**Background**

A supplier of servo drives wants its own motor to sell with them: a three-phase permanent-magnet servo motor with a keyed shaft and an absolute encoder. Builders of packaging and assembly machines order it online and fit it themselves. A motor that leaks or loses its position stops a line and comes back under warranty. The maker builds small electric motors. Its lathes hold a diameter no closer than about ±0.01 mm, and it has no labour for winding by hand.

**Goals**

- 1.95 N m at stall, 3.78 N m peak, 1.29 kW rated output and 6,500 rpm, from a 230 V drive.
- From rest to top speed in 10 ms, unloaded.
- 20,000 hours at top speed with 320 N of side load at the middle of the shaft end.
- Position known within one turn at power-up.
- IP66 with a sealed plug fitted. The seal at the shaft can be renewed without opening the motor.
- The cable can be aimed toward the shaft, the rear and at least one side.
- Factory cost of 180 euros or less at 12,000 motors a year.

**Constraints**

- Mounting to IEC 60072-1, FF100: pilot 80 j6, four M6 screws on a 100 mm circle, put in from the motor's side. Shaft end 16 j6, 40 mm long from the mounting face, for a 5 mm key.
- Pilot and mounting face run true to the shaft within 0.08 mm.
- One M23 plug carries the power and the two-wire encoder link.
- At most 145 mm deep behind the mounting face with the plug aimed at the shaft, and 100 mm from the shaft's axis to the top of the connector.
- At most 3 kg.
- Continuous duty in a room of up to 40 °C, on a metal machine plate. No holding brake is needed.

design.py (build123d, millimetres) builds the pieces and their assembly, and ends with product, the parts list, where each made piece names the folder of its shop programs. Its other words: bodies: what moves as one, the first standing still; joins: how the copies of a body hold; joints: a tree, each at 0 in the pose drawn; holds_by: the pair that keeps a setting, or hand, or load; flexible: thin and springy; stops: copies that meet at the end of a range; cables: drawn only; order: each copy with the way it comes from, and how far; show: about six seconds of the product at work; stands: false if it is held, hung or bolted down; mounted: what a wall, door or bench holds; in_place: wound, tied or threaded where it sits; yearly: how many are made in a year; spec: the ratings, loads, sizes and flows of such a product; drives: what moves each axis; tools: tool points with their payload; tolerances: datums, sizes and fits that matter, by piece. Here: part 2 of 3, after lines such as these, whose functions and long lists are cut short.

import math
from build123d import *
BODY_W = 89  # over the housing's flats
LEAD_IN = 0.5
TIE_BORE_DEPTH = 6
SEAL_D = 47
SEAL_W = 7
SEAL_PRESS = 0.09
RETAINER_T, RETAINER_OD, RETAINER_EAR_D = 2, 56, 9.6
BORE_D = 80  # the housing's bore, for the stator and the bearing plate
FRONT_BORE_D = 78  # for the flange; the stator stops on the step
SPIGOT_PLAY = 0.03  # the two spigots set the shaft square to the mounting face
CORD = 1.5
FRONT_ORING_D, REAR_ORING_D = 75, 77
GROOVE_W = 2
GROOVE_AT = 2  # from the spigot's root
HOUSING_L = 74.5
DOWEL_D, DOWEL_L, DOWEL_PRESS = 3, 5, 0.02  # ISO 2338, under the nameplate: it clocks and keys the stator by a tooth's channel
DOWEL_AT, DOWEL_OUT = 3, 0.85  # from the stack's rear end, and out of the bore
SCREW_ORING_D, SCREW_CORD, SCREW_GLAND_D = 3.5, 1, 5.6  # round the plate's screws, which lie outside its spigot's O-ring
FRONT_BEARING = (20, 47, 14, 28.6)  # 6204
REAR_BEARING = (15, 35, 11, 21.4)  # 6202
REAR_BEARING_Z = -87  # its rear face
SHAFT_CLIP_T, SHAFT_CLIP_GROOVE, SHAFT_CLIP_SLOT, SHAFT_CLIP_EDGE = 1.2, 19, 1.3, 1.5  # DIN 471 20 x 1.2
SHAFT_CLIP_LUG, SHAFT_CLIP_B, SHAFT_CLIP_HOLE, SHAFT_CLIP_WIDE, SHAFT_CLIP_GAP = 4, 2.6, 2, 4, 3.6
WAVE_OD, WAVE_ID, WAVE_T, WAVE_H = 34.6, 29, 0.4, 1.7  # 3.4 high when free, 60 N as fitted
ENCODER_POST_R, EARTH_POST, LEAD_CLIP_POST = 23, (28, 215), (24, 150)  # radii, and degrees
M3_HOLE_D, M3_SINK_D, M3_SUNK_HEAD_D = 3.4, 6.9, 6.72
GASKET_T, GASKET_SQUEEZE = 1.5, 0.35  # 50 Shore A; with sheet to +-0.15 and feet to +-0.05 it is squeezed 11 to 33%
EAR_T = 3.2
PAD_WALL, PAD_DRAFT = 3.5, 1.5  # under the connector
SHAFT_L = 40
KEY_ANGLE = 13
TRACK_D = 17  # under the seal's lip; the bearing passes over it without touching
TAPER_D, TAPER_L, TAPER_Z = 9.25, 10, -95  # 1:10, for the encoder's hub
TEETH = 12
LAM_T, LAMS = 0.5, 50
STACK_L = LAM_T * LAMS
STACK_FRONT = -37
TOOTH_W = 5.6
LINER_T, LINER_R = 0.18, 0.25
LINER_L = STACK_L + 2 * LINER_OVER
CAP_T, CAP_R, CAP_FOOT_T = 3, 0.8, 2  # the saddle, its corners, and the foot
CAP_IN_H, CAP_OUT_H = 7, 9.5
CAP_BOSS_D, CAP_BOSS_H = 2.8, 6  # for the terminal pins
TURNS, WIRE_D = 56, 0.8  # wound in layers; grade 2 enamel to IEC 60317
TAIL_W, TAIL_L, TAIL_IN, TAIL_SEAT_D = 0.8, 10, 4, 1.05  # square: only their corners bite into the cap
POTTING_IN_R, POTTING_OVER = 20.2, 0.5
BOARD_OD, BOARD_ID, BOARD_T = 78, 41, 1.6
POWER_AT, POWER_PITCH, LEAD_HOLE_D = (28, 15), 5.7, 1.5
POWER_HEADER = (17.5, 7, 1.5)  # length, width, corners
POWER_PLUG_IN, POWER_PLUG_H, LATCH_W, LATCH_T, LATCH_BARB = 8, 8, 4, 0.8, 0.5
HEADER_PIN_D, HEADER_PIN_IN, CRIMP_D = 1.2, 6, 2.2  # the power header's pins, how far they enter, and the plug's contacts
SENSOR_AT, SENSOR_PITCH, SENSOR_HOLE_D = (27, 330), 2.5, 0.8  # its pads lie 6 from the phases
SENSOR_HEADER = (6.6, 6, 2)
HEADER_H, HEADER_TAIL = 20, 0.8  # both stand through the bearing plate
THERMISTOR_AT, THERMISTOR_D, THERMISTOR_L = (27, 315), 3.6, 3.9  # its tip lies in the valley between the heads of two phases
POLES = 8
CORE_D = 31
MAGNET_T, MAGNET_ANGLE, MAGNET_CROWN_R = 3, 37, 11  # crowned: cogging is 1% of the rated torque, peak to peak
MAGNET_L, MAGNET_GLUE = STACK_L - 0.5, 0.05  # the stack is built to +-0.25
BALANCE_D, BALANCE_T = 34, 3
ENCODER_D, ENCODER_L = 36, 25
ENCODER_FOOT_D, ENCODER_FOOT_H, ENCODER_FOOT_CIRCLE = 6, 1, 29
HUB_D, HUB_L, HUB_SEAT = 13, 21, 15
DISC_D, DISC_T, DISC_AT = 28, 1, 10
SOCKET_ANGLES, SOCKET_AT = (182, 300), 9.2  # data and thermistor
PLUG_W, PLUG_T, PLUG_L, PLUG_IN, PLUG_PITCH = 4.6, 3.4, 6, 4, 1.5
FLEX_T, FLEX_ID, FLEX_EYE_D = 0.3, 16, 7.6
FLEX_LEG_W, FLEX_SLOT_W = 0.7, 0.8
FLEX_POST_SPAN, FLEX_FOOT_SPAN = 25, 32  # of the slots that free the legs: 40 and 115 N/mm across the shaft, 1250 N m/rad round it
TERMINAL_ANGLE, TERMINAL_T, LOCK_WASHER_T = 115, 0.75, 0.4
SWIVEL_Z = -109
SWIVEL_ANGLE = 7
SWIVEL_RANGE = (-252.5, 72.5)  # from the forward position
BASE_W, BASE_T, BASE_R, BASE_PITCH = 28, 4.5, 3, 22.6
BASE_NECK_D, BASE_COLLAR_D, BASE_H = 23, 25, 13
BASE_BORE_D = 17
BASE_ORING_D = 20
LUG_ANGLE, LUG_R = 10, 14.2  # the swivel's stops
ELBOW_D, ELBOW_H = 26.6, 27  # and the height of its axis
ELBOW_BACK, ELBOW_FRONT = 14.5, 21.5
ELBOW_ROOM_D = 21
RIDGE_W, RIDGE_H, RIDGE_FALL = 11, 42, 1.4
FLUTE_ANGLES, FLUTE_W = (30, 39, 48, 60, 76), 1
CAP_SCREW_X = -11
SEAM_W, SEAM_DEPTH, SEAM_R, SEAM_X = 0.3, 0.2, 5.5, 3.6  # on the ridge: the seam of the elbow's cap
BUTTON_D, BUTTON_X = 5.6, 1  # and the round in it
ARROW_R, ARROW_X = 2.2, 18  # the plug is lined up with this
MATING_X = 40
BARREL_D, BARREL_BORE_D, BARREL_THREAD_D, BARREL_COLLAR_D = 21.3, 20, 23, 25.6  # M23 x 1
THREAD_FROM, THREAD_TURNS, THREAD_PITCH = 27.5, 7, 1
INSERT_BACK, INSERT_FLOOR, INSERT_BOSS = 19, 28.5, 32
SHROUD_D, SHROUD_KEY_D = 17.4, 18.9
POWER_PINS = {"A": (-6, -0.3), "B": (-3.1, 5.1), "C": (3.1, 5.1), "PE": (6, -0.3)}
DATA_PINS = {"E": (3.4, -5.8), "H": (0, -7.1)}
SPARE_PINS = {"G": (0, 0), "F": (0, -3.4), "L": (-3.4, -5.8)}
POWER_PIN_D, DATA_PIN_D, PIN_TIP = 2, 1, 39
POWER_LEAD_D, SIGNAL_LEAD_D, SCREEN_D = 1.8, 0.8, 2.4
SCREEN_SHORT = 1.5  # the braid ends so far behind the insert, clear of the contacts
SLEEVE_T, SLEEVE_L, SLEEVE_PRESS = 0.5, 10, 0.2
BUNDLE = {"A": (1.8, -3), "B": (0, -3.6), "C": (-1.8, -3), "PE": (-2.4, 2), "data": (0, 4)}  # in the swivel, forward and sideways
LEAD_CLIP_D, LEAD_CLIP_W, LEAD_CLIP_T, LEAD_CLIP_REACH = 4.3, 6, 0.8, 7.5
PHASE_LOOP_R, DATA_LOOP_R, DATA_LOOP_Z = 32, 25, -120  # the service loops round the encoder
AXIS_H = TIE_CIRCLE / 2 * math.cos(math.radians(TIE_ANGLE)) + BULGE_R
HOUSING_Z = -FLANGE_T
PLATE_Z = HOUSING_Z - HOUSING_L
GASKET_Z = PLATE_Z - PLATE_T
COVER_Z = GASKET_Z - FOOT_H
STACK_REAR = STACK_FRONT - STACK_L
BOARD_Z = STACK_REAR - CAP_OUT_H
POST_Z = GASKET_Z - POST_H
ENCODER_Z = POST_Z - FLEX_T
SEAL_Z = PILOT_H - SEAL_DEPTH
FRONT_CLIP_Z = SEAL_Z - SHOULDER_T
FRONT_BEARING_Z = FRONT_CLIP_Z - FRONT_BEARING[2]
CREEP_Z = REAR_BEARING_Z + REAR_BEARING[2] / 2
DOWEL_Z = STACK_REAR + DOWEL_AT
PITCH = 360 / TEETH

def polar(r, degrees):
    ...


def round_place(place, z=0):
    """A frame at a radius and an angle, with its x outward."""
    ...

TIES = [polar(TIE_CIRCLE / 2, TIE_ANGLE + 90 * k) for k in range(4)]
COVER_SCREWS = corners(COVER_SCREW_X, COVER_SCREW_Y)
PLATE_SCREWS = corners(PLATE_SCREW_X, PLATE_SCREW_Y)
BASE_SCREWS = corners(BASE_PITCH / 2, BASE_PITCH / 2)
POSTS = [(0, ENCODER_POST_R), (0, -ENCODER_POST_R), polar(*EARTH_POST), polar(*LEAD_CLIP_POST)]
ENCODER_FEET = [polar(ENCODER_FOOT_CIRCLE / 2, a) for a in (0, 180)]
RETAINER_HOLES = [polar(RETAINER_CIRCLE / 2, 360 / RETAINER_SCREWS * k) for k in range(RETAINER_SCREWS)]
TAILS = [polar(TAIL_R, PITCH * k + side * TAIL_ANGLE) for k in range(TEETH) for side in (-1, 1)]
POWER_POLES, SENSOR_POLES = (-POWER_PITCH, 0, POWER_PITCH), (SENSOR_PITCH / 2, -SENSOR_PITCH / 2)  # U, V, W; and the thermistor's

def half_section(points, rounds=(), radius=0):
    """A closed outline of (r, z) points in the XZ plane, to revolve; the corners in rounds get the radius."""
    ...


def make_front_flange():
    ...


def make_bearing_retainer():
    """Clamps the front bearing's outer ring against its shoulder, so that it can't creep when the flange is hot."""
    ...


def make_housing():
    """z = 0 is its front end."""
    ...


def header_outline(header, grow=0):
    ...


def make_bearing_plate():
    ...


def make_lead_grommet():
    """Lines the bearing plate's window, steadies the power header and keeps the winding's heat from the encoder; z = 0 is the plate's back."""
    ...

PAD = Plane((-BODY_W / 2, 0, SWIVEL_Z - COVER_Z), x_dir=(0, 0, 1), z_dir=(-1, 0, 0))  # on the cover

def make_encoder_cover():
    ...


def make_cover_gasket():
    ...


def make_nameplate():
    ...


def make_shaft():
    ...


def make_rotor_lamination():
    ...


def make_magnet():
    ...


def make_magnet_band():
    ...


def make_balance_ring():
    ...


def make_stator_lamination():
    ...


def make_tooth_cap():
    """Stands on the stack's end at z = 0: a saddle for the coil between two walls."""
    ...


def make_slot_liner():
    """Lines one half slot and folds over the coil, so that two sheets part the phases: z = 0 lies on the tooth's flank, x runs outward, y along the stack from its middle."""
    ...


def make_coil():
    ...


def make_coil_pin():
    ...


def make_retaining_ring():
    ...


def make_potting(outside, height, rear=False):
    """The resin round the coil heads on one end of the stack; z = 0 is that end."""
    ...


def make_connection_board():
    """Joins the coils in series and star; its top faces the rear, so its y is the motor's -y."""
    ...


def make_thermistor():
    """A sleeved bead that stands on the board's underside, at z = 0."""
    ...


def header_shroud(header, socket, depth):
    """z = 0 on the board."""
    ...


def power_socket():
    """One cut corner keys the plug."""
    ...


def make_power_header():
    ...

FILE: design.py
def make_sensor_header():
    shroud = header_shroud(SENSOR_HEADER, Rot(0, 0, -90) * plug_section(), PLUG_IN)
    with BuildPart() as header:
        add(shroud)
        with BuildSketch():
            with Locations(*[(0, y) for y in SENSOR_POLES]):
                Circle(SENSOR_HOLE_D / 2 - 0.15)
        extrude(amount=-BOARD_T - HEADER_TAIL)
    return header.part


def make_power_plug():
    """z = 0 on the header's mouth; the latch faces outward."""
    x, root = POWER_HEADER[1] / 2, POWER_PLUG_H - 1.5
    latch = [(x - 1, POWER_PLUG_H), (x + 0.3 + LATCH_T, POWER_PLUG_H), (x + 0.3 + LATCH_T, -2.5), (x, -2.5), (x - LATCH_BARB, -1.9), (x - LATCH_BARB, -1.5), (x + 0.3, -1.5), (x + 0.3, root), (x - 1, root)]
    with BuildPart() as plug:
        extrude(header_outline(POWER_HEADER), amount=POWER_PLUG_H)
        extrude(power_socket(), amount=-POWER_PLUG_IN, dir=(0, 0, 1))
        chamfer(plug.faces().sort_by(Axis.Z)[0].edges(), 0.3)
        extrude(half_section(latch), amount=LATCH_W / 2, both=True)
        with Locations(*[(0, y, POWER_PLUG_H) for y in POWER_POLES]):
            CounterBoreHole(HEADER_PIN_D / 2 + 0.1, CRIMP_D / 2, POWER_PLUG_H + POWER_PLUG_IN - 1)
    return plug.part


def make_plug_contact():
    """A crimp socket, in the power plug's frame."""
    r, pin, lead, mouth, floor = CRIMP_D / 2, HEADER_PIN_D / 2, POWER_LEAD_D / 2, 1 - POWER_PLUG_IN, HEADER_PIN_IN + 1 - POWER_PLUG_IN
    with BuildPart() as contact:
        revolve(half_section([(0, floor), (pin, floor), (pin, mouth), (r, mouth), (r, POWER_PLUG_H), (lead, POWER_PLUG_H), (lead, POWER_PLUG_H / 2), (0, POWER_PLUG_H / 2)]), Axis.Z)
    return contact.part


# ================================================================ encoder
def flex_frame():
    """The torque plate's rim with its four eyes, without slots."""
    with BuildSketch() as sketch:
        RectangleRounded(ENCODER_FOOT_CIRCLE + FLEX_LEG_W, 2 * ENCODER_POST_R + FLEX_LEG_W, 1)
        with Locations(*POSTS[:2], *ENCODER_FEET):
            Circle(FLEX_EYE_D / 2)
        fillet([v for v in sketch.vertices() if any(abs(math.dist((v.X, v.Y), p) - FLEX_EYE_D / 2) < 1e-6 for p in (*POSTS[:2], *ENCODER_FEET)) and min(abs(v.X), abs(v.Y)) > 1], 1)
    return sketch.sketch


def flex_slot(span):
    """Frees an eye at the origin, and the two legs along x that carry it, from the plate on its -y side."""
    r, edge = FLEX_EYE_D / 2, -FLEX_LEG_W / 2
    with BuildSketch() as sketch:
        Circle(r + FLEX_SLOT_W)
        with Locations((0, edge)):
            Rectangle(span, span, align=(Align.CENTER, Align.MAX), mode=Mode.INTERSECT)
            SlotOverall(span, FLEX_SLOT_W, align=(Align.CENTER, Align.MAX))
        Circle(r, mode=Mode.SUBTRACT)
        fillet([v for v in sketch.vertices() if abs(math.hypot(v.X, v.Y) - r) < 1e-6 and abs(v.X) > 1], 0.5)
        fillet([v for v in sketch.vertices() if abs(math.hypot(v.X, v.Y) - r - FLEX_SLOT_W) < 1e-6 and abs(v.Y - edge + FLEX_SLOT_W) < 1e-6], 0.5)
    return sketch.sketch


def make_torque_plate():
    """A flexure: the legs at the posts give in y, those at the encoder's feet in x, all of them along the shaft; a torque only pulls and pushes them."""
    at_post, at_foot = flex_slot(FLEX_POST_SPAN), flex_slot(FLEX_FOOT_SPAN)
    with BuildPart() as plate:
        with BuildSketch():
            add(flex_frame())
            for slot, r, start in ((at_post, ENCODER_POST_R, 90), (at_foot, ENCODER_FOOT_CIRCLE / 2, 0)):
                with PolarLocations(r, 2, start):
                    add(slot, rotation=-90, mode=Mode.SUBTRACT)
            Circle(FLEX_ID / 2, mode=Mode.SUBTRACT)
            with Locations(*POSTS[:2], *ENCODER_FEET):
                Circle(M3_HOLE_D / 2, mode=Mode.SUBTRACT)
        extrude(amount=FLEX_T)
    return plate.part


def plug_section():
    with BuildSketch() as sketch:
        Rectangle(PLUG_W, PLUG_T)
        with Locations((0, PLUG_T / 2)):
            Rectangle(1, 1)  # its key
    return sketch.sketch


SOCKETS = [Plane((*polar(ENCODER_D / 2 + 1, a), -SOCKET_AT), x_dir=polar(1, a - 90), z_dir=polar(1, a)) for a in SOCKET_ANGLES]  # on the encoder


def make_encoder_case():
    """z = 0 on its two feet."""
    front, rear = -ENCODER_FOOT_H, -ENCODER_FOOT_H - ENCODER_L
    with BuildPart() as case:
        with BuildSketch(Plane.XY.offset(front)):
            Circle(ENCODER_D / 2)
        extrude(amount=-ENCODER_L)
        chamfer(case.edges().filter_by(GeomType.CIRCLE), LEAD_IN)
        with BuildSketch():
            with Locations(*ENCODER_FEET):
                Circle(ENCODER_FOOT_D / 2)
        extrude(amount=front)
        with Locations(*SOCKETS):
            Box(PLUG_W + 3, 2 * PLUG_T, PLUG_IN, align=(Align.CENTER, Align.CENTER, Align.MAX))
        with BuildSketch(*SOCKETS):
            add(plug_section())
        extrude(amount=-PLUG_IN, mode=Mode.SUBTRACT)
        hub, disc, top = HUB_D / 2 + 0.05, DISC_D / 2 + 0.3, TAPER_Z - ENCODER_Z - DISC_AT
        room = [(0, 0), (hub, 0), (hub, top + 0.3), (disc, top + 0.3), (disc, top - DISC_T - 0.3), (hub, top - DISC_T - 0.3), (hub, rear + 2), (4.5, rear + 2), (4.5, rear), (0, rear)]
        revolve(half_section(room), Axis.Z, mode=Mode.SUBTRACT)
        with Locations(*ENCODER_FEET):
            Hole(1.5, 7)
    return case.part


def make_encoder_hub():
    """With its code disc; z = 0 at the wide end of the taper."""
    r, hub, disc = TAPER_D / 2, HUB_D / 2, DISC_D / 2
    outside = [(hub, 0), (hub, -DISC_AT), (disc, -DISC_AT), (disc, -DISC_AT - DISC_T), (hub, -DISC_AT - DISC_T), (hub, -HUB_L)]
    inside = [(4, -HUB_L), (4, -HUB_SEAT), (2.2, -HUB_SEAT), (2.2, -TAPER_L - 1), (r - (TAPER_L + 1) / 20, -TAPER_L - 1), (r, 0)]
    with BuildPart() as part:
        revolve(half_section(outside + inside), Axis.Z)
    return part.part


def make_encoder_plug():
    with BuildPart() as plug:
        with BuildSketch(Plane.XY.offset(-PLUG_IN)):
            add(plug_section())
        extrude(amount=PLUG_L)
        with Locations(*[(side * PLUG_PITCH / 2, 0, PLUG_L - PLUG_IN) for side in (-1, 1)]):
            Hole(0.55, 3)
    return plug.part


def make_earth_terminal():
    """A bare crimp ring for M3 and 1 mm2; the wire leaves along +x."""
    with BuildPart() as terminal:
        with BuildSketch():
            Circle(2.85)
            with Locations((2.4, 0)):
                Rectangle(4.8, 2.8)
            Circle(1.6, mode=Mode.SUBTRACT)
        extrude(amount=TERMINAL_T)
        with BuildSketch(Plane.YZ.offset(4.2)):
            with Locations((0, 1.65)):
                Circle(1.65)
                Circle(0.9, mode=Mode.SUBTRACT)
        extrude(amount=4.8)
    return terminal.part


def make_lead_clip():
    """A P-clip, drawn shut; its screw stands at the origin."""
    outside = LEAD_CLIP_D / 2 + LEAD_CLIP_T
    with BuildPart() as clip:
        with BuildSketch(Plane.XZ):
            with Locations((LEAD_CLIP_REACH, 0)):
                Rectangle(LEAD_CLIP_REACH + 3.5, 2 * LEAD_CLIP_T, align=(Align.MAX, Align.MIN))
            with Locations((LEAD_CLIP_REACH, outside)):
                Circle(outside)
                Circle(LEAD_CLIP_D / 2, mode=Mode.SUBTRACT)
        extrude(amount=LEAD_CLIP_W / 2, both=True)
        Hole(M3_HOLE_D / 2)
    return clip.part


# ================================================================ connector
def lug(middle, angle, inside, z, height):
    """A stop on the swivel's collar."""
    with BuildPart() as part:
        with BuildSketch(Plane.XY.offset(z)):
            Circle(LUG_R)
            Circle(inside, mode=Mode.SUBTRACT)
            Polygon((0, 0), polar(BASE_W, middle - angle / 2), polar(BASE_W, middle + angle / 2), align=None, mode=Mode.INTERSECT)
        extrude(amount=height)
    return part.part


def swivel_spigot(play):
    """The elbow's spigot with the bead that keeps it in the base."""
    r = BASE_BORE_D / 2 + 1.2 + play
    return [(r, BASE_H + 1), (r, 9 + play), (r + 0.6, 9 + play), (r + 0.6, 7.5 - play), (r, 7.5 - play), (r, 6 - play)]


def make_connector_base():
    blind = 360 - (SWIVEL_RANGE[1] - SWIVEL_RANGE[0])
    stop, neck, collar = lug(180 + SWIVEL_RANGE[0] - blind / 2, blind - LUG_ANGLE, BASE_NECK_D / 2, BASE_H - 3, 3), BASE_NECK_D / 2, BASE_COLLAR_D / 2
    with BuildPart() as base:
        with BuildSketch():
            RectangleRounded(BASE_W, BASE_W, BASE_R)
        extrude(amount=BASE_T)
        chamfer(base.faces().sort_by(Axis.Z)[-1].outer_wire().edges(), 0.3)
        revolve(half_section([(0, BASE_T), (collar + 0.5, BASE_T), (neck, BASE_H - 5), (neck, BASE_H - 3), (collar, BASE_H - 3), (collar, BASE_H), (0, BASE_H)]), Axis.Z)
        add(stop)
        revolve(half_section([(0, BASE_H + 1), *swivel_spigot(0.03), (BASE_BORE_D / 2, 6 - 0.03), (BASE_BORE_D / 2, 0), (0, 0)]), Axis.Z, mode=Mode.SUBTRACT)
        with BuildSketch():
            Circle(BASE_ORING_D / 2 + GROOVE_W)
            Circle(BASE_ORING_D / 2, mode=Mode.SUBTRACT)
        extrude(amount=0.8 * CORD, mode=Mode.SUBTRACT)
        with Locations(*[(x, y, BASE_T) for x, y in BASE_SCREWS]):
            Hole(1.6, BASE_T)
    return base.part


def ridge_height(x):
    return RIDGE_H - RIDGE_FALL * (x + ELBOW_BACK) / (ELBOW_BACK + ELBOW_FRONT)


def elbow_ridge():
    """The ridge along the elbow's back."""
    half = RIDGE_W / 2
    with BuildPart() as ridge:
        for x in (-ELBOW_BACK - 1, ELBOW_FRONT):
            top = ridge_height(x)
            with BuildSketch(Plane.YZ.offset(x)):
                with BuildLine():
                    ThreePointArc((-half, top - 0.6), (0, top), (half, top - 0.6))
                    Polyline((half, top - 0.6), (half + 3, ELBOW_H + 8), (-half - 3, ELBOW_H + 8), (-half, top - 0.6))
                make_face()
        loft(ruled=True)
    return ridge.part


def ridge_seams():
    """Shallow lines in the ridge: the cap's seam, its round, and the arrow."""
    floor = Pos(0, 0, -SEAM_DEPTH) * elbow_ridge()
    with BuildPart() as seams:
        with BuildSketch(Plane.XY.offset(RIDGE_H)):
            Circle(SEAM_R)
            Circle(SEAM_R - SEAM_W, mode=Mode.SUBTRACT)
            Rectangle(RIDGE_W, 2 * RIDGE_W, align=(Align.MIN, Align.CENTER), mode=Mode.SUBTRACT)
            with Locations((SEAM_X, 0)):
                Rectangle(SEAM_W, RIDGE_W)
            Rectangle(ELBOW_D, RIDGE_W - 0.4, mode=Mode.INTERSECT)
            with Locations((BUTTON_X, 0)):
                Circle(BUTTON_D / 2 + SEAM_W)
                Circle(BUTTON_D / 2, mode=Mode.SUBTRACT)
            with Locations((ARROW_X, 0)):
                RegularPolygon(ARROW_R, 3)
                RegularPolygon(ARROW_R - 2 * SEAM_W, 3, mode=Mode.SUBTRACT)
        extrude(amount=-2 * RIDGE_FALL)
        add(floor, mode=Mode.SUBTRACT)
    return seams.part


def make_connector_elbow():
    r, foot, half = ELBOW_D / 2, BASE_H + 0.1, RIDGE_W / 2
    stop, ridge, seams = lug(180, LUG_ANGLE, BASE_COLLAR_D / 2 + 0.15, BASE_H - 2, 5), elbow_ridge(), ridge_seams()
    with BuildPart() as elbow:
        with BuildSketch(Plane.YZ.offset(-ELBOW_BACK - 1)):
            with Locations((0, ELBOW_H)):
                Circle(r)
        extrude(amount=ELBOW_BACK + ELBOW_FRONT + 1)
        add(ridge)
        add(seams, mode=Mode.SUBTRACT)
        with BuildSketch():
            with BuildLine():
                Polyline((-1, r + 0.2), (ELBOW_FRONT, r + 0.2), (ELBOW_FRONT, -r - 0.2), (-1, -r - 0.2))
                for side in (-1, 1):
                    ThreePointArc((-1, side * (r + 0.2)), (-7.5, side * 10.6), (1 - ELBOW_BACK, side * half))
                ThreePointArc((1 - ELBOW_BACK, half), (-ELBOW_BACK, 0), (1 - ELBOW_BACK, -half))
            make_face()
        extrude(amount=RIDGE_H + 1, mode=Mode.INTERSECT)  # its tail narrows
        flutes = [Plane.YZ.offset(-2) * Location((side * polar(r, a)[1], ELBOW_H + polar(r, a)[0])) for a in FLUTE_ANGLES for side in (-1, 1)]
        with BuildSketch(*flutes):
            Circle(FLUTE_W / 2)
        extrude(amount=ELBOW_FRONT + 1, mode=Mode.SUBTRACT)
        revolve(half_section([(0, ELBOW_H), (r - 0.4, ELBOW_H), (r - 0.4, foot), (swivel_spigot(0)[0][0], foot), *swivel_spigot(0)[1:], (0, 6)]), Axis.Z)
        add(stop)
        with BuildSketch():
            Circle(BASE_BORE_D / 2)
        extrude(amount=ELBOW_H + 4, mode=Mode.SUBTRACT)
        with BuildSketch(Plane.YZ.offset(-3)):
            with Locations((0, ELBOW_H)):
                Circle(ELBOW_ROOM_D / 2)
        extrude(amount=ELBOW_FRONT + 3, mode=Mode.SUBTRACT)
        with Locations((CAP_SCREW_X, 0, RIDGE_H)):
            CounterBoreHole(1.25, 2.7, 2.3, 7)
    return elbow.part


def make_connector_barrel():
    """The bright SpeedTec barrel; z runs from the swivel's axis to the mating face."""
    r, crest, collar, sleeve = BARREL_D / 2, BARREL_THREAD_D / 2, BARREL_COLLAR_D / 2, ELBOW_ROOM_D / 2
    neck = [(sleeve, INSERT_BACK - 2), (sleeve, ELBOW_FRONT), (collar, ELBOW_FRONT), (collar, ELBOW_FRONT + 2), (collar - 0.6, ELBOW_FRONT + 2.6), (crest + 0.2, ELBOW_FRONT + 2.6), (crest + 0.2, ELBOW_FRONT + 4), (r + 0.3, ELBOW_FRONT + 4.4), (r + 0.3, THREAD_FROM)]
    thread = [(x, THREAD_FROM + THREAD_PITCH * (k + z)) for k in range(THREAD_TURNS) for x, z in ((crest, 0.4), (crest, 0.6), (r + 0.3, 1))]
    nose = [(r, THREAD_FROM + THREAD_TURNS * THREAD_PITCH + 0.3), (r, MATING_X - 0.3), (r - 0.3, MATING_X), (BARREL_BORE_D / 2, MATING_X), (BARREL_BORE_D / 2, INSERT_BACK), (BARREL_BORE_D / 2 - 0.8, INSERT_BACK), (BARREL_BORE_D / 2 - 0.8, INSERT_BACK - 2)]
    with BuildPart() as barrel:
        revolve(half_section(neck + thread + nose), Axis.Z)
        with BuildSketch(Plane.XY.offset(ELBOW_FRONT + 4.2)):
            for start, end in ((47, 63), (117, 163), (192, 268), (285, 350)):
                Polygon((0, 0), *[polar(ELBOW_D, a) for a in (start, (start + end) / 2, end)], align=None)
            Circle(r + 0.1, mode=Mode.SUBTRACT)
        extrude(amount=MATING_X, mode=Mode.SUBTRACT)  # gaps in the thread, for the quarter-turn plug
    return barrel.part


def make_connector_insert():
    small = [*DATA_PINS.values(), *SPARE_PINS.values()]
    with BuildPart() as insert:
        with BuildSketch(Plane.XY.offset(INSERT_BACK)):
            Circle(BARREL_BORE_D / 2)
        extrude(amount=MATING_X - INSERT_BACK - 0.1)
        with BuildSketch(Plane.XY.offset(INSERT_FLOOR)):
            for start, end in ((-12, 28), (48, 72), (108, 132), (152, 192), (218, 322)):
                Polygon((0, 0), *[polar(ELBOW_D, a) for a in (start, (start + end) / 2, end)], align=None)
            Circle(SHROUD_KEY_D / 2, mode=Mode.INTERSECT)
            Circle(SHROUD_D / 2)
            with Locations(*small):
                Circle(1.5, mode=Mode.SUBTRACT)
        extrude(amount=MATING_X, mode=Mode.SUBTRACT)  # the shroud, with its keys
        with BuildSketch(Plane.XY.offset(INSERT_BOSS)):
            Circle(SHROUD_D / 2)
        extrude(amount=MATING_X, mode=Mode.SUBTRACT)
        for places, d in ((POWER_PINS.values(), POWER_PIN_D), (small, DATA_PIN_D)):
            with Locations(*[Location((x, y, INSERT_BACK), (180, 0, 0)) for x, y in places]):
                CounterBoreHole(d / 2, d / 2 + 0.5, INSERT_FLOOR - INSERT_BACK - 2, MATING_X)
    return insert.part


def make_contact(d):
    """A crimp pin, with its barrel at the back of the insert."""
    r, barrel, shoulder = d / 2, d / 2 + 0.5, INSERT_FLOOR - 2
    with BuildPart() as pin:
        points = [(0, PIN_TIP), (r, PIN_TIP), (r, shoulder), (barrel, shoulder), (barrel, INSERT_BACK), (barrel - 0.45, INSERT_BACK), (barrel - 0.45, INSERT_BACK + 5), (0, INSERT_BACK + 5)]
        revolve(half_section(points, points[1:2], 0.8 * r), Axis.Z)
    return pin.part


def make_lead_sleeve():
    """Lines the way from the connector's base into the cover."""
    with BuildPart() as sleeve:
        with BuildSketch():
            Circle((BASE_BORE_D + SLEEVE_PRESS) / 2)
            Circle(BASE_BORE_D / 2 - SLEEVE_T, mode=Mode.SUBTRACT)
        extrude(amount=SLEEVE_L)
    return sleeve.part


# ================================================================ standard parts
def make_seal_case():
    """The steel cup of the shaft seal; z = 0 is its closed back."""
    r = (SEAL_D + SEAL_PRESS) / 2
    with BuildPart() as case:
        revolve(half_section([(10.5, 0), (r, 0), (r, SEAL_W), (r - 1.5, SEAL_W), (r - 1.5, 1.4), (10.5, 1.4)], [(r, 0), (r - 1.5, 1.4)], 0.6), Axis.Z)
    return case.part


def make_seal_lip():
    r = TRACK_D / 2
    with BuildPart() as lip:
        revolve(half_section([(r + 0.8, 0), (10.5, 0), (10.5, 1.4), (11.6, 1.4), (11.2, 2), (10.4, 2.2), (10.4, 3.6), (10.9, 3.8), (10.9, 4.4), (r + 1, 4.4), (r, 3.4), (r + 0.8, 1.4)]), Axis.Z)
        with Locations((0, 0, 2.9)):
            Torus(10.5, 0.6)  # garter spring
    return lip.part


def make_inner_ring(bearing):
    bore, _, width, ring = bearing
    with BuildPart() as part:
        with BuildSketch():
            Circle(ring / 2)
            Circle(bore / 2, mode=Mode.SUBTRACT)
        extrude(amount=width)
        chamfer(part.edges().filter_by(GeomType.CIRCLE).group_by(SortBy.RADIUS)[0], 0.3)
        with Locations((0, 0, width / 2)):
            Torus(ring / 2 + 2, 3.02, mode=Mode.SUBTRACT)  # raceway
    return part.part


def make_outer_ring(bearing):
    """With its balls and shields."""
    _, outside, width, ring = bearing
    r, land, inside = outside / 2, outside / 2 - 2.5, ring / 2 + 0.05
    with BuildPart() as part:
        revolve(half_section([(inside, 0.3), (land, 0.3), (land, 0), (r - 0.3, 0), (r, 0.3), (r, width - 0.3), (r - 0.3, width), (land, width), (land, width - 0.3), (inside, width - 0.3)]), Axis.Z)
        with Locations((0, 0, width / 2)):
            Torus(ring / 2 + 2, 3)
    return part.part


def make_pin(d, length):
    with BuildPart() as pin:
        Cylinder(d / 2, length, align=(Align.CENTER, Align.CENTER, Align.MIN))
        chamfer(pin.edges().filter_by(GeomType.CIRCLE), 0.3)
    return pin.part


def make_shaft_circlip():
    inner, across = SHAFT_CLIP_GROOVE / 2, (SHAFT_CLIP_GAP + SHAFT_CLIP_WIDE) / 2
    with BuildPart() as ring:
        with BuildSketch() as flat:
            with Locations((0, 0.2 * SHAFT_CLIP_B)):
                Circle(inner + 0.8 * SHAFT_CLIP_B)
            with Locations((-across, -0.6 * inner), (across, -0.6 * inner)):
                Rectangle(SHAFT_CLIP_WIDE, inner + SHAFT_CLIP_LUG, align=(Align.CENTER, Align.MAX))
            Circle(inner + SHAFT_CLIP_LUG, mode=Mode.INTERSECT)
            Circle(inner, mode=Mode.SUBTRACT)
            Rectangle(SHAFT_CLIP_GAP, inner + 2 * SHAFT_CLIP_LUG, align=(Align.CENTER, Align.MAX), mode=Mode.SUBTRACT)
            fillet(flat.vertices(), 0.15 * SHAFT_CLIP_B)
            down = math.sqrt((inner + SHAFT_CLIP_LUG - SHAFT_CLIP_HOLE) ** 2 - across**2)
            with Locations((-across, -down), (across, -down)):
                Circle(SHAFT_CLIP_HOLE / 2, mode=Mode.SUBTRACT)
        extrude(amount=SHAFT_CLIP_T)
    return ring.part


def make_wave_spring():
    wave = (WAVE_H - WAVE_T) / 2
    rims = [Edge.make_spline([(*polar(d / 2, a), wave + polar(wave, 3 * a)[0]) for a in range(0, 360, 10)], periodic=True) for d in (WAVE_ID, WAVE_OD)]
    with BuildPart() as spring:
        extrude(Face.make_surface_from_curves(*rims), amount=WAVE_T, dir=(0, 0, 1))
    return spring.part


def make_lock_washer():
    """DIN 6798 A 3.2, pressed flat."""
    with BuildPart() as washer:
        with BuildSketch():
            Circle(3)
            Circle(1.6, mode=Mode.SUBTRACT)
            with PolarLocations(3, 9):
                Rectangle(1.4, 0.3, mode=Mode.SUBTRACT)
        extrude(amount=LOCK_WASHER_T)
    return washer.part


def make_o_ring(bore, cord=CORD):
    with BuildPart() as ring:
        Torus((bore + cord) / 2, cord / 2)
    return ring.part


def make_screw(d, length, head, key):
    """head: its outline from under it to the rim of its top; key: the hexagon socket."""
    with BuildPart() as screw:
        revolve(half_section([(0, -length), (0.38 * d, -length), (d / 2, 0.12 * d - length), *head, (0, head[-1][1])]), Axis.Z)
        with BuildSketch(Plane.XY.offset(head[-1][1])):
            RegularPolygon(key / 2, 6, major_radius=False)
        extrude(amount=-0.55 * key, mode=Mode.SUBTRACT)
    return screw.part


def make_cap_screw(d, length):
    """ISO 4762"""
    head, key = {3: (5.5, 2.5), 4: (7, 3)}[d]
    return make_screw(d, length, [(d / 2, 0), (head / 2, 0), (head / 2, 0.9 * d), (head / 2 - 0.09 * d, d)], key)


def make_button_screw(d, length):
    """ISO 7380"""
    r, h = 0.95 * d, 0.55 * d
    return make_screw(d, length, [(d / 2, 0), (r, 0), (r, 0.15 * h), (0.9 * r, 0.42 * h), (0.7 * r, 0.76 * h), (0.45 * r, h)], {2.5: 1.5, 3: 2}[d])


def make_sunk_screw(length):
    """ISO 10642, M3"""
    return make_screw(3, length, [(1.5, 1.5 - M3_SUNK_HEAD_D / 2), (M3_SUNK_HEAD_D / 2, 0)], 2)


# ================================================================ frames
MOTOR = Location(Plane((0, 0, AXIS_H), x_dir=(0, 1, 0), z_dir=(1, 0, 0)))
ROTOR = MOTOR * Rot(0, 0, KEY_ANGLE)
BASE = MOTOR * Pos(0, 0, COVER_Z) * Location(PAD)
ELBOW = BASE * Rot(0, 0, SWIVEL_ANGLE)
BARREL = ELBOW * Location(Plane((0, 0, ELBOW_H), x_dir=(0, 1, 0), z_dir=(1, 0, 0)))
BACKWARD = Rot(180, 0, 0)
BOARD = MOTOR * Pos(0, 0, BOARD_Z) * BACKWARD
ENCODER = MOTOR * Pos(0, 0, ENCODER_Z)
TERMINAL = MOTOR * Pos(*POSTS[2], POST_Z) * Rot(0, 0, TERMINAL_ANGLE) * BACKWARD
LEAD_CLIP = MOTOR * round_place(LEAD_CLIP_POST, POST_Z) * BACKWARD
POWER_HEADER_PLACE, SENSOR_HEADER_PLACE = (MOTOR * round_place(place, BOARD_Z - BOARD_T) * BACKWARD for place in (POWER_AT, SENSOR_AT))
POWER_PLUG = POWER_HEADER_PLACE * Pos(0, 0, HEADER_H)
ENCODER_PLUGS = [*[ENCODER * Location(socket) for socket in SOCKETS], SENSOR_HEADER_PLACE * Pos(0, 0, HEADER_H) * Rot(0, 0, -90)]
TOOTH_PLACES = [MOTOR * Rot(0, 0, PITCH * k) for k in range(TEETH)]
STACK_MIDDLE = STACK_FRONT - STACK_L / 2

if __name__ == "__main__":
    stator_lamination, rotor_lamination, tooth_cap, slot_liner, coil = make_stator_lamination(), make_rotor_lamination(), make_tooth_cap(), make_slot_liner(), make_coil()
    magnet, balance_ring, retaining_ring, encoder_plug = make_magnet(), make_balance_ring(), make_retaining_ring(), make_encoder_plug()
    housing_screw, cover_screw, plate_screw, small_screw, connector_screw = make_cap_screw(4, 16), make_cap_screw(3, 16), make_sunk_screw(12), make_button_screw(3, 6), make_button_screw(3, 10)
    power_pin, data_pin, coil_pin, retainer_screw = make_contact(POWER_PIN_D), make_contact(DATA_PIN_D), make_coil_pin(), make_button_screw(3, 8)
    header_pin, plug_contact = make_pin(HEADER_PIN_D, HEADER_TAIL + BOARD_T + HEADER_H - POWER_PLUG_IN + HEADER_PIN_IN), make_plug_contact()
    groove, screw_o_ring = GROOVE_AT + GROOVE_W / 2, make_o_ring(SCREW_ORING_D, SCREW_CORD)
    assembly = Compound(children=[
        MOTOR * make_front_flange(),  # Front flange-1
        MOTOR * Pos(0, 0, HOUSING_Z) * make_housing(),  # Housing-1
        MOTOR * Pos(0, 0, PLATE_Z) * make_bearing_plate(),  # Bearing plate-1
        MOTOR * Pos(0, 0, GASKET_Z - GASKET_T + GASKET_SQUEEZE / 2) * make_cover_gasket(),  # Cover gasket-1

        MOTOR * round_place(POWER_AT, GASKET_Z) * make_lead_grommet(),  # Lead grommet-1
        MOTOR * Pos(0, 0, COVER_Z) * make_encoder_cover(),  # Encoder cover-1
        Pos(HOUSING_Z - HOUSING_L / 2, 0, AXIS_H + BODY_W / 2) * make_nameplate(),  # Nameplate-1
        MOTOR * Pos(0, 0, HOUSING_Z - groove) * make_o_ring(FRONT_ORING_D),  # Front O-ring-1
        MOTOR * Pos(0, 0, PLATE_Z + groove) * make_o_ring(REAR_ORING_D),  # Rear O-ring-1
        *[MOTOR * Pos(x, y, -TIE_BORE_DEPTH) * housing_screw for x, y in TIES],  # Housing screw
        *[MOTOR * Pos(x, y, PLATE_Z + 0.4 * SCREW_CORD) * screw_o_ring for x, y in PLATE_SCREWS],  # Screw O-ring
        *[MOTOR * Pos(x, y, GASKET_Z + (M3_SINK_D - M3_SUNK_HEAD_D) / 2) * BACKWARD * plate_screw for x, y in PLATE_SCREWS],  # Plate screw
        *[MOTOR * Pos(x, y, COVER_Z - EAR_T) * BACKWARD * cover_screw for x, y in COVER_SCREWS],  # Cover screw
        *[tooth * Pos(0, 0, STACK_REAR + LAM_T * k) * stator_lamination for tooth in TOOTH_PLACES for k in range(LAMS)],  # Stator lamination
        *[tooth * end * tooth_cap for tooth in TOOTH_PLACES for end in (Pos(0, 0, STACK_FRONT), Pos(0, 0, STACK_REAR) * BACKWARD)],  # Tooth cap
        *[tooth * Pos(0, side * TOOTH_W / 2, STACK_MIDDLE) * Rot(-90 * side, 0, 0) * slot_liner for tooth in TOOTH_PLACES for side in (1, -1)],  # Slot liner
        *[tooth * Pos(0, 0, STACK_MIDDLE) * coil for tooth in TOOTH_PLACES],  # Coil
        *[MOTOR * Pos(x, y, STACK_REAR - CAP_BOSS_H + TAIL_IN) * BACKWARD * coil_pin for x, y in TAILS],  # Coil pin
        MOTOR * Pos(0, BORE_D / 2 - DOWEL_OUT, DOWEL_Z) * Rot(-90, 0, 0) * make_pin(DOWEL_D, DOWEL_L),  # Stator dowel-1
        *[MOTOR * end * retaining_ring for end in (Pos(0, 0, STACK_FRONT + CAP_FOOT_T), Pos(0, 0, STACK_REAR - CAP_FOOT_T) * BACKWARD)],  # Retaining ring
        MOTOR * Pos(0, 0, STACK_FRONT) * make_potting(FRONT_BORE_D, CAP_OUT_H + POTTING_OVER),  # Front potting-1
        MOTOR * Pos(0, 0, STACK_REAR) * BACKWARD * make_potting(BORE_D, CAP_OUT_H, rear=True),  # Rear potting-1
        BOARD * make_connection_board(),  # Connection board-1
        POWER_HEADER_PLACE * make_power_header(),  # Power header-1
        *[POWER_HEADER_PLACE * Pos(0, y, -BOARD_T - HEADER_TAIL) * header_pin for y in POWER_POLES],  # Header pin
        POWER_PLUG * make_power_plug(),  # Power plug-1
        *[POWER_PLUG * Pos(0, y, 0) * plug_contact for y in POWER_POLES],  # Plug contact
        SENSOR_HEADER_PLACE * make_sensor_header(),  # Sensor header-1
        MOTOR * round_place(THERMISTOR_AT, BOARD_Z) * make_thermistor(),  # Thermistor-1
        ROTOR * make_shaft(),  # Shaft-1
        *[ROTOR * Pos(0, 0, STACK_FRONT - LAM_T * (k + 1)) * rotor_lamination for k in range(LAMS)],  # Rotor lamination
        *[ROTOR * Pos(0, 0, z) * balance_ring for z in (STACK_FRONT, STACK_REAR - BALANCE_T)],  # Balance ring
        *[ROTOR * Pos(0, 0, STACK_FRONT - MAGNET_L) * Rot(0, 0, 360 / POLES * k) * magnet for k in range(POLES)],  # Magnet
        ROTOR * Pos(0, 0, STACK_FRONT - MAGNET_L) * make_magnet_band(),  # Magnet band-1
        MOTOR * Pos(0, 0, FRONT_BEARING_Z) * make_outer_ring(FRONT_BEARING),  # Front bearing outer ring-1
        ROTOR * Pos(0, 0, FRONT_BEARING_Z) * make_inner_ring(FRONT_BEARING),  # Front bearing inner ring-1
        MOTOR * Pos(0, 0, REAR_BEARING_Z) * make_outer_ring(REAR_BEARING),  # Rear bearing outer ring-1
        ROTOR * Pos(0, 0, REAR_BEARING_Z) * make_inner_ring(REAR_BEARING),  # Rear bearing inner ring-1
        MOTOR * Pos(0, 0, FRONT_BEARING_Z - RETAINER_T) * make_bearing_retainer(),  # Bearing retainer-1
        *[MOTOR * Pos(x, y, FRONT_BEARING_Z - RETAINER_T) * BACKWARD * retainer_screw for x, y in RETAINER_HOLES],  # Retainer screw
        MOTOR * Pos(0, 0, CREEP_Z) * make_o_ring(REAR_BEARING[1]),  # Bearing O-ring-1
        ROTOR * Pos(0, 0, FRONT_CLIP_Z) * make_shaft_circlip(),  # Shaft circlip-1
        MOTOR * Pos(0, 0, REAR_BEARING_Z - WAVE_H) * make_wave_spring(),  # Wave spring-1
        MOTOR * Pos(0, 0, SEAL_Z) * make_seal_case(),  # Shaft seal case-1
        MOTOR * Pos(0, 0, SEAL_Z) * make_seal_lip(),  # Shaft seal lip-1
        ENCODER * make_torque_plate(),  # Torque plate-1
        ENCODER * make_encoder_case(),  # Encoder case-1
        ROTOR * Pos(0, 0, TAPER_Z) * make_encoder_hub(),  # Encoder hub-1
        ROTOR * Pos(0, 0, TAPER_Z - HUB_SEAT) * BACKWARD * housing_screw,  # Hub screw-1
        *[ENCODER * Pos(x, y, FLEX_T) * small_screw for x, y in ENCODER_FEET],  # Encoder screw
        *[ENCODER * Pos(x, y, 0) * BACKWARD * small_screw for x, y in POSTS[:2]],  # Encoder screw
        *[place * encoder_plug for place in ENCODER_PLUGS],  # Encoder plug
        TERMINAL * make_earth_terminal(),  # Earth terminal-1
        TERMINAL * Pos(0, 0, TERMINAL_T) * make_lock_washer(),  # Earth washer-1
        TERMINAL * Pos(0, 0, TERMINAL_T + LOCK_WASHER_T) * small_screw,  # Earth screw-1
        LEAD_CLIP * make_lead_clip(),  # Lead clip-1
        LEAD_CLIP * Pos(0, 0, 2 * LEAD_CLIP_T) * small_screw,  # Clip screw-1
        BASE * make_connector_base(),  # Connector base-1
        BASE * Pos(0, 0, 0.4 * CORD) * make_o_ring(BASE_ORING_D),  # Connector O-ring-1
        BASE * Pos(0, 0, -PAD_WALL - 1) * make_lead_sleeve(),  # Lead sleeve-1
        *[BASE * Pos(x, y, BASE_T) * connector_screw for x, y in BASE_SCREWS],  # Connector screw
        ELBOW * make_connector_elbow(),  # Connector elbow-1
        ELBOW * Pos(CAP_SCREW_X, 0, RIDGE_H - 2.3) * make_button_screw(2.5, 4),  # Elbow screw-1
        BARREL * make_connector_barrel(),  # Connector barrel-1
        BARREL * make_connector_insert(),  # Connector insert-1
        *[BARREL * Pos(x, y, 0) * power_pin for x, y in POWER_PINS.values()],  # Power pin
        *[BARREL * Pos(x, y, 0) * data_pin for x, y in DATA_PINS.values()],  # Data pin
    ])


def copies(piece, count, first=1):
    return [f"{piece}-{k}" for k in range(first, first + count)]


def at(frame, *point):
    return [round(v, 3) for v in (frame * Pos(*point)).position]


def way(frame, *direction):
    return [round(v, 3) for v in ((frame * Pos(*direction)).position - frame.position).normalized()]


def tooth_steps(k):
    """One tooth: stacked in the die, lined, capped and wound."""
    stack = copies("Stator lamination", LAMS, LAMS * k + 1)
    return [{"put": stack[:1]}, *[{"put": [name], "from": FRONT, "travel": 5} for name in stack[1:]],
            {"put": [f"Slot liner-{2 * k + 1}", f"Slot liner-{2 * k + 2}"], "from": FRONT, "travel": 30},  # each is laid on its flank from the side, and folded shut after winding
            {"put": [f"Tooth cap-{2 * k + 1}"], "from": FRONT, "travel": 10}, {"put": [f"Tooth cap-{2 * k + 2}"], "from": REAR, "travel": 10},
            {"put": copies("Coil pin", 2, 2 * k + 1), "from": REAR, "travel": 12},
            {"put": [f"Coil-{k + 1}"], "in_place": "wound"}]  # the winder wraps both ends round the pins, which are then dip-soldered


def tooth_joins(k):
    stack = copies("Stator lamination", LAMS, LAMS * k + 1)
    return [*[[a, b, "press"] for a, b in zip(stack, stack[1:])],
            [f"Tooth cap-{2 * k + 1}", stack[-1], "press"], [f"Tooth cap-{2 * k + 2}", stack[0], "press"],  # their pegs grip five laminations
            ["Retaining ring-1", stack[-1], "press"], ["Retaining ring-2", stack[0], "press"],  # their pegs grip eight
            *[[pin, other, how] for pin in copies("Coil pin", 2, 2 * k + 1)
              for other, how in ((f"Tooth cap-{2 * k + 2}", "press"), (f"Coil-{k + 1}", "solder"), ("Connection board-1", "solder"))]]


def spigot_lands(bore, root, way):
    """The band of a spigot, on both sides of its groove."""
    return [{"at": [(bore - SPIGOT_PLAY) / 2, 0, root + way * z], "size": "js7"} for z in (GROOVE_AT / 2, GROOVE_AT + GROOVE_W + LEAD_IN)]


FORWARD, REARWARD, INWARD, ACROSS = (0, 0, 1), (0, 0, -1), (1, 0, 0), (0, -1, 0)


def route(*points, frame=MOTOR, body="frame"):
    return [[body, at(frame, *point), way(frame, *direction)] for point, direction in points]


def spiral(start, end):
    """Points of a lead that runs round the shaft from one (radius, degrees, z) to another, level at both."""
    count, points = max(round((end[1] - start[1]) / 45), 1), []
    for k in range(count + 1):
        f = k / count
        eased, rate = f * f * (3 - 2 * f), 6 * f * (1 - f) / math.radians(end[1] - start[1])
        r, angle, z = start[0] + (end[0] - start[0]) * eased, start[1] + (end[1] - start[1]) * f, start[2] + (end[2] - start[2]) * eased
        points.append(((*polar(r, angle), z), Vector((end[0] - start[0]) * rate, r, (end[2] - start[2]) * rate).rotate(Axis.Z, angle)))
    return route(*points)


def through_elbow(inside, front, side):
    """From the points inside the barrel through elbow, swivel and sleeve into the cover."""
    return [*route(*[(point, REARWARD) for point in inside], frame=BARREL, body="connector"),
            *route(((front, side, BASE_H - 3), REARWARD), frame=ELBOW, body="connector"), *route(((-BODY_W / 2 + PAD_WALL, side, SWIVEL_Z + front), INWARD))]


def phase_lead(pin, pole):
    """Half round the encoder to the power plug: the slack that lets the connector swivel and the cover lie beside the motor."""
    front, side = BUNDLE[pin]
    z = SWIVEL_Z + front
    level = SWIVEL_Z - BUNDLE["A"][0] * pole / POWER_PITCH
    bend = BOARD_Z - BOARD_T - HEADER_H - POWER_PLUG_H - level
    return [*through_elbow([(*POWER_PINS[pin], INSERT_BACK)], front, side), *spiral((PHASE_LOOP_R, 205, z), (POWER_AT[0] + 2, POWER_AT[1] + 315, level)),
            *route(((0, bend - pole, POWER_PLUG_H + bend), ACROSS), ((0, -pole, POWER_PLUG_H), REARWARD), frame=POWER_PLUG)]


def service_loop(inside, front, side, outward, shift=0):
    """Nearly a turn round the encoder, behind the phases, and through the clip."""
    r, z, reach = DATA_LOOP_R + outward, POST_Z - LEAD_CLIP_T - LEAD_CLIP_D / 2 + shift, LEAD_CLIP_REACH + outward - POWER_LEAD_D / 2
    return [*through_elbow(inside, front + shift, side), *spiral((r, 195, SWIVEL_Z + front + shift), (r, 290, DATA_LOOP_Z + shift)),
            *spiral((r, 375, DATA_LOOP_Z + shift), (LEAD_CLIP_POST[0] + reach, LEAD_CLIP_POST[1] + 340, z)),
            *route(*[((reach, end * LEAD_CLIP_W / 2, POST_Z - z), ACROSS) for end in (1, -1)], frame=LEAD_CLIP)]


def earth_lead():
    """The longest lead, so that it is the last to be pulled."""
    return [*service_loop([(*POWER_PINS["PE"], INSERT_BACK)], *BUNDLE["PE"], (SCREEN_D + POWER_LEAD_D) / 2), *route(((9, 0, 1.65), (-1, 0, 0)), frame=TERMINAL)]


def data_lead(contact, pole):
    """The screen, or with a pole one of the two cores that are twisted inside it."""
    shift = pole * SIGNAL_LEAD_D / 2
    inside = [(*contact, INSERT_BACK if pole else INSERT_BACK - SCREEN_SHORT), (SCREEN_END[0], SCREEN_END[1] - shift, ELBOW_H + SCREEN_END[1] - BASE_H + 3)]
    return [*service_loop(inside, *BUNDLE["data"], 0, shift), *route(((pole * PLUG_PITCH / 2, 0, PLUG_L - PLUG_IN), REARWARD), frame=ENCODER_PLUGS[0])]


def sensor_lead(pole):
    """The jumper from the thermistor's header to the encoder."""
    end = (pole * PLUG_PITCH / 2, 0, PLUG_L - PLUG_IN)
    over = (*polar(SENSOR_AT[0] + 1, (SENSOR_AT[1] + SOCKET_ANGLES[1]) / 2), ENCODER_Z - SOCKET_AT + pole * 0.6)
    return [*route(((-end[0], *end[1:]), FORWARD), frame=ENCODER_PLUGS[2]), *route((over, (*polar(1, (SENSOR_AT[1] + SOCKET_ANGLES[1]) / 2 - 90), 0))), *route((end, REARWARD), frame=ENCODER_PLUGS[1])]


FRONT, REAR, OUT, UP = [1, 0, 0], [-1, 0, 0], [0, -1, 0], [0, 0, 1]
SCREEN_END = (3.2, -7.3)  # on the lip inside the barrel
ENCODER_NAME = "absolute encoder 36 mm, 18 bit single-turn, two-wire link, 7 to 12 V 0.15 A, 12000 rpm, to 120 C, hub for a 1:10 taper"
CONNECTOR_NAME = "M23 SpeedTec angled receptacle, swivels 325 deg with friction, 630 V 30 A, IP67"
HEADER_NAME = "keyed board header, upright, 3 poles, 5.7 pitch, 20 high, 600 V 23 A, 150 C"
RESIN_NAME = "heat-conducting epoxy potting resin, class H"
BEARING_NAME = "deep-groove ball bearing 6204-2Z C3, 20 x 47 x 14, 12.8 kN, polyurea grease"
REAR_BEARING_NAME = "deep-groove ball bearing 6202-2Z C3, 15 x 35 x 11, 7.8 kN, polyurea grease"
SEAL_NAME = "rotary shaft seal 17 x 47 x 7, steel case, NBR lip"

product = {
    "name": "Low-inertia AC servo motor, 100 mm frame",
    "yearly": 12000,
    "pieces": {
        "Front flange": {"folder": "front_flange", "material": "aluminium A380", "finish": "aluminium"},  # its face is bare and its sides are painted black
        "Housing": {"folder": "housing", "material": "aluminium 6063-T6", "finish": "black paint"},
        "Bearing plate": {"folder": "bearing_plate", "material": "aluminium A380", "finish": "black paint"},  # only its rim is painted
        "Encoder cover": {"folder": "encoder_cover", "material": "aluminium A380", "finish": "black paint"},
        "Cover gasket": {"folder": "cover_gasket", "material": "silicone", "finish": "black rubber"},
        "Lead grommet": {"folder": "lead_grommet", "material": "silicone", "finish": "#b5452f rubber"},
        "Nameplate": {"folder": "nameplate", "material": "PET", "finish": "#c8c8c8 plastic"},
        "Shaft": {"folder": "shaft", "material": "alloy steel 42CrMo4", "finish": "bright steel"},
        "Stator lamination": {"folder": "stator_lamination", "material": "electrical steel M400-50A", "finish": "steel"},
        "Rotor lamination": {"folder": "rotor_lamination", "material": "electrical steel M400-50A", "finish": "steel"},
        "Tooth cap": {"folder": "tooth_cap", "material": "PPS-GF40", "finish": "#e6dcc0 plastic"},
        "Retaining ring": {"folder": "retaining_ring", "material": "PPS-GF40", "finish": "#e6dcc0 plastic"},
        "Bearing retainer": {"folder": "bearing_retainer", "material": "steel C45", "finish": "blackened steel"},
        "Connection board": {"folder": "connection_board", "material": "FR4", "finish": "green plastic"},
        "Balance ring": {"folder": "balance_ring", "material": "aluminium 6061-T6", "finish": "aluminium"},
        "Torque plate": {"folder": "torque_plate", "material": "stainless spring steel 301", "finish": "stainless steel", "flexible": True},
        "Slot liner": {"bought": f"aramid slot insulation paper, calendered, {LINER_T} thick, class H, 6 kV, slit to {LINER_L:g} and creased", "material": "aramid paper", "finish": "#efe6c8 plastic", "grams": 0.18},
        "Coil": {"bought": f"enamelled copper wire {WIRE_D} mm, grade 2, class H, {TURNS} turns wound on the tooth", "material": "copper", "finish": "copper", "grams": 22},
        "Coil pin": {"bought": f"square bobbin terminal pin {TAIL_W} x {TAIL_L}, tinned copper alloy, 15 A", "material": "copper, tinned", "finish": "tin", "grams": 0.06},
        "Thermistor": {"bought": "winding thermistor NTC 10k, to 200 C, sleeved for 4 kV", "material": "epoxy resin", "finish": "white plastic", "grams": 0.1},
        "Power header": {"bought": HEADER_NAME, "material": "PPS-GF40", "finish": "black plastic", "grams": 3},
        "Header pin": {"bought": HEADER_NAME, "material": "copper, tinned", "finish": "tin", "grams": 0.2},
        "Plug contact": {"bought": "crimp socket contact for a 1.2 mm pin and 1 mm2, 23 A", "material": "copper, tinned", "finish": "tin", "grams": 0.3},
        "Power plug": {"bought": "keyed crimp plug with latch, 3 poles, 5.7 pitch, 600 V 23 A", "material": "PA6-GF30 V0", "finish": "white plastic", "grams": 2},
        "Sensor header": {"bought": "keyed board header, upright, 2 poles, 20 high, 50 V 1 A, 150 C", "material": "PPS-GF40", "finish": "black plastic", "grams": 1},
        "Stator dowel": {"bought": f"ISO2338 {DOWEL_D}x{DOWEL_L}", "material": "stainless steel"},
        "Front potting": {"bought": RESIN_NAME + ", 32 g", "material": "epoxy resin", "finish": "clear", "grams": 32},
        "Rear potting": {"bought": RESIN_NAME + ", 30 g", "material": "epoxy resin", "finish": "clear", "grams": 30},  # one pour round a mandrel makes both ends
        "Magnet": {"bought": f"sintered NdFeB arc magnet N42UH, crown R{MAGNET_CROWN_R}, back R{CORE_D / 2 + MAGNET_GLUE}, {MAGNET_T - MAGNET_GLUE} x {MAGNET_L:g}, {MAGNET_ANGLE} deg, nickel plated", "material": "neodymium-iron-boron", "finish": "nickel", "grams": 5.5},
        "Magnet band": {"bought": "glass-fibre banding tape with epoxy, class H, 0.3 thick", "material": "glass fibre and epoxy", "finish": "#d9d2b0 plastic", "grams": 3},
        "Front bearing outer ring": {"bought": BEARING_NAME, "material": "bearing steel 100Cr6", "finish": "bright steel", "grams": 76},
        "Front bearing inner ring": {"bought": BEARING_NAME, "material": "bearing steel 100Cr6", "finish": "bright steel", "grams": 30},
        "Rear bearing outer ring": {"bought": REAR_BEARING_NAME, "material": "bearing steel 100Cr6", "finish": "bright steel", "grams": 33},
        "Rear bearing inner ring": {"bought": REAR_BEARING_NAME, "material": "bearing steel 100Cr6", "finish": "bright steel", "grams": 12},
        "Shaft circlip": {"bought": "shaft circlip DIN 471 20 x 1.2, groove 19 x 1.3", "material": "spring steel", "finish": "blackened spring steel", "grams": 1.3},
        "Wave spring": {"bought": "wave spring washer for bearing 6202, 34.6 x 29 x 0.4, 60 N", "material": "spring steel", "finish": "bright steel", "grams": 0.9, "flexible": True},
        "Shaft seal case": {"bought": SEAL_NAME, "material": "steel", "finish": "#55554e paint", "grams": 25},
        "Shaft seal lip": {"bought": SEAL_NAME, "material": "rubber NBR", "finish": "black rubber", "grams": 1.5},  # drawn as it sits; free, its bore is under the shaft's size
        "Front O-ring": {"bought": f"ORING {FRONT_ORING_D}x{CORD}", "material": "rubber FKM"},
        "Rear O-ring": {"bought": f"ORING {REAR_ORING_D}x{CORD}", "material": "rubber FKM"},
        "Connector O-ring": {"bought": f"ORING {BASE_ORING_D}x{CORD}", "material": "rubber NBR"},
        "Bearing O-ring": {"bought": f"ORING {REAR_BEARING[1]}x{CORD}", "material": "rubber FKM"},
        "Screw O-ring": {"bought": f"ORING {SCREW_ORING_D}x{SCREW_CORD}", "material": "rubber FKM"},
        "Encoder case": {"bought": ENCODER_NAME, "material": "aluminium", "finish": "#3a6ea5 plastic", "grams": 55,
                         "threads": [{"male": False, "d": 3, "pitch": 0.5, "from": [x, y, 0], "to": [x, y, -7]} for x, y in ENCODER_FEET]},
        "Encoder hub": {"bought": ENCODER_NAME, "material": "stainless steel", "finish": "stainless steel", "grams": 18},
        "Encoder plug": {"bought": "keyed crimp plug, 2 poles and screen tab, 1.5 pitch, 50 V 1 A, heat-stabilised, 125 C", "material": "PA6", "finish": "white plastic", "grams": 0.1},
        "Earth terminal": {"bought": "bare crimp ring terminal M3, 0.5-1.5 mm2, 19 A", "material": "copper, tinned", "finish": "tin", "grams": 0.42},
        "Earth washer": {"bought": "serrated lock washer DIN 6798 A 3.2", "material": "spring steel", "finish": "zinc steel", "grams": 0.06},
        "Lead clip": {"bought": f"P-clip cable clamp {LEAD_CLIP_D} mm, for M3, heat-stabilised nylon", "material": "PA6", "finish": "black plastic", "grams": 0.2},
        "Lead sleeve": {"bought": "glass-fibre and silicone insulating sleeve 16 mm, class H", "material": "silicone", "finish": "white rubber", "grams": 0.4},
        "Connector base": {"bought": CONNECTOR_NAME, "material": "zinc", "finish": "black paint", "grams": 24},
        "Connector elbow": {"bought": CONNECTOR_NAME, "material": "zinc", "finish": "#202020 paint", "grams": 69,
                            "threads": [{"male": False, "d": 2.5, "pitch": 0.45, "from": [CAP_SCREW_X, 0, RIDGE_H - 2.3], "to": [CAP_SCREW_X, 0, RIDGE_H - 7]}]},
        "Connector barrel": {"bought": CONNECTOR_NAME, "material": "zinc", "finish": "nickel", "grams": 11},
        "Connector insert": {"bought": "M23 insulating insert, 4 + 5 poles, 630 V", "material": "PA6-GF30 V0", "finish": "#7a1c1c plastic", "grams": 5},
        "Power pin": {"bought": "crimp pin contact 2 mm, gold plated, 30 A", "material": "brass", "finish": "gold", "grams": 0.7},
        "Data pin": {"bought": "crimp pin contact 1 mm, gold plated, 7 A", "material": "brass", "finish": "gold", "grams": 0.25},
        "Housing screw": {"bought": "ISO4762 M4x16 with locking patch", "finish": "blackened steel"},
        "Hub screw": {"bought": "ISO4762 M4x16 with locking patch"},
        "Cover screw": {"bought": "ISO4762 M3x16 with locking patch", "finish": "blackened steel"},
        "Plate screw": {"bought": "ISO10642 M3x12 with locking patch"},
        "Encoder screw": {"bought": "ISO7380 M3x6 with locking patch"},
        "Retainer screw": {"bought": "ISO7380 M3x8 with locking patch"},
        "Clip screw": {"bought": "ISO7380 M3x6 with locking patch"},
        "Earth screw": {"bought": "ISO7380 M3x6"},
        "Connector screw": {"bought": "ISO7380 M3x10 with locking patch", "finish": "blackened steel"},
        "Elbow screw": {"bought": "ISO7380 M2.5x4", "finish": "blackened steel"},  # it comes fitted in the bought connector
    },
    "bodies": {
        "frame": ["Housing-1"],
        "rotor": ["Shaft-1", *copies("Rotor lamination", LAMS), *copies("Balance ring", 2), *copies("Magnet", POLES), "Magnet band-1",
                  "Front bearing inner ring-1", "Rear bearing inner ring-1", "Shaft circlip-1", "Encoder hub-1", "Hub screw-1"],
        "connector": ["Connector elbow-1", "Elbow screw-1", "Connector barrel-1", "Connector insert-1", *copies("Power pin", 4), *copies("Data pin", 2)],
    },
    "joins": [
        *[join for k in range(TEETH) for join in tooth_joins(k)],
        *[[name, "Shaft-1", "press"] for name in (*copies("Rotor lamination", LAMS), *copies("Balance ring", 2), "Front bearing inner ring-1", "Rear bearing inner ring-1")],
        *[[name, other, "glue"] for name in copies("Magnet", POLES) for other in ("Balance ring-1", "Magnet band-1")],  # they are glued to the core's whole length as well
        *[[name, other, "glue"] for name in ("Front potting-1", "Rear potting-1") for other in ("Housing-1", *copies("Coil", TEETH))],  # the resin also fills the teeth's channels and bonds them to the bore
        [f"Stator lamination-{LAMS // 2}", "Housing-1", "press"],  # the shrink fit grips the closed ring of twelve teeth over its whole length
        ["Stator dowel-1", "Housing-1", "press"],  # with sealant
        *[[name, "Connection board-1", "solder"] for name in (*copies("Header pin", 3), "Sensor header-1", "Thermistor-1")],
        ["Power plug-1", "Power header-1", "snap"],
        *[[name, "Power plug-1", "press"] for name in copies("Plug contact", 3)],  # they click into their cavities
        ["Connection board-1", "Rear potting-1", "glue"],
        ["Shaft circlip-1", "Shaft-1", "snap"],  # it is set in its groove with pliers
        ["Front bearing outer ring-1", "Front flange-1", "press"],
        ["Shaft seal case-1", "Front flange-1", "press"],
        ["Lead grommet-1", "Bearing plate-1", "snap"],
        ["Lead sleeve-1", "Connector base-1", "press"],
        ["Nameplate-1", "Housing-1", "glue"],
        *[[name, other, "press"] for name, other in zip(copies("Encoder plug", 3), ("Encoder case-1", "Encoder case-1", "Sensor header-1"))],  # they latch
        ["Connector insert-1", "Connector barrel-1", "press"],  # it is keyed and clicks in
        *[[name, "Connector insert-1", "press"] for name in (*copies("Power pin", 4), *copies("Data pin", 2))],  # they click into their cavities
    ],
    "joints": [
        {"name": "shaft", "type": "hinge", "on": "frame", "moves": "rotor", "at": at(MOTOR, 0, 0, 0), "axis": FRONT},
        {"name": "swivel", "type": "hinge", "on": "frame", "moves": "connector", "at": at(BASE, 0, 0, BASE_H), "axis": OUT,
         "range": [end - SWIVEL_ANGLE for end in SWIVEL_RANGE], "holds_by": ["Connector base-1", "Connector elbow-1"]},
    ],
    "stops": [{"joint": "swivel", "at": end - SWIVEL_ANGLE, "between": ["Connector elbow-1", "Connector base-1"]} for end in SWIVEL_RANGE],
    "drives": [{"joint": "shaft", "by": ["Coil-1", "Magnet-1"], "rated": 1.95, "peak": 3.78, "speed": 6500 * 6, "brake": False}],  # all twelve coils drive all eight magnets
    "tools": [{"on": "Shaft-1", "at": at(MOTOR, 0, 0, SHAFT_L / 2), "payload_kg": 32}],  # it carries no tool: this is the side load of a pulley or pinion, 320 N
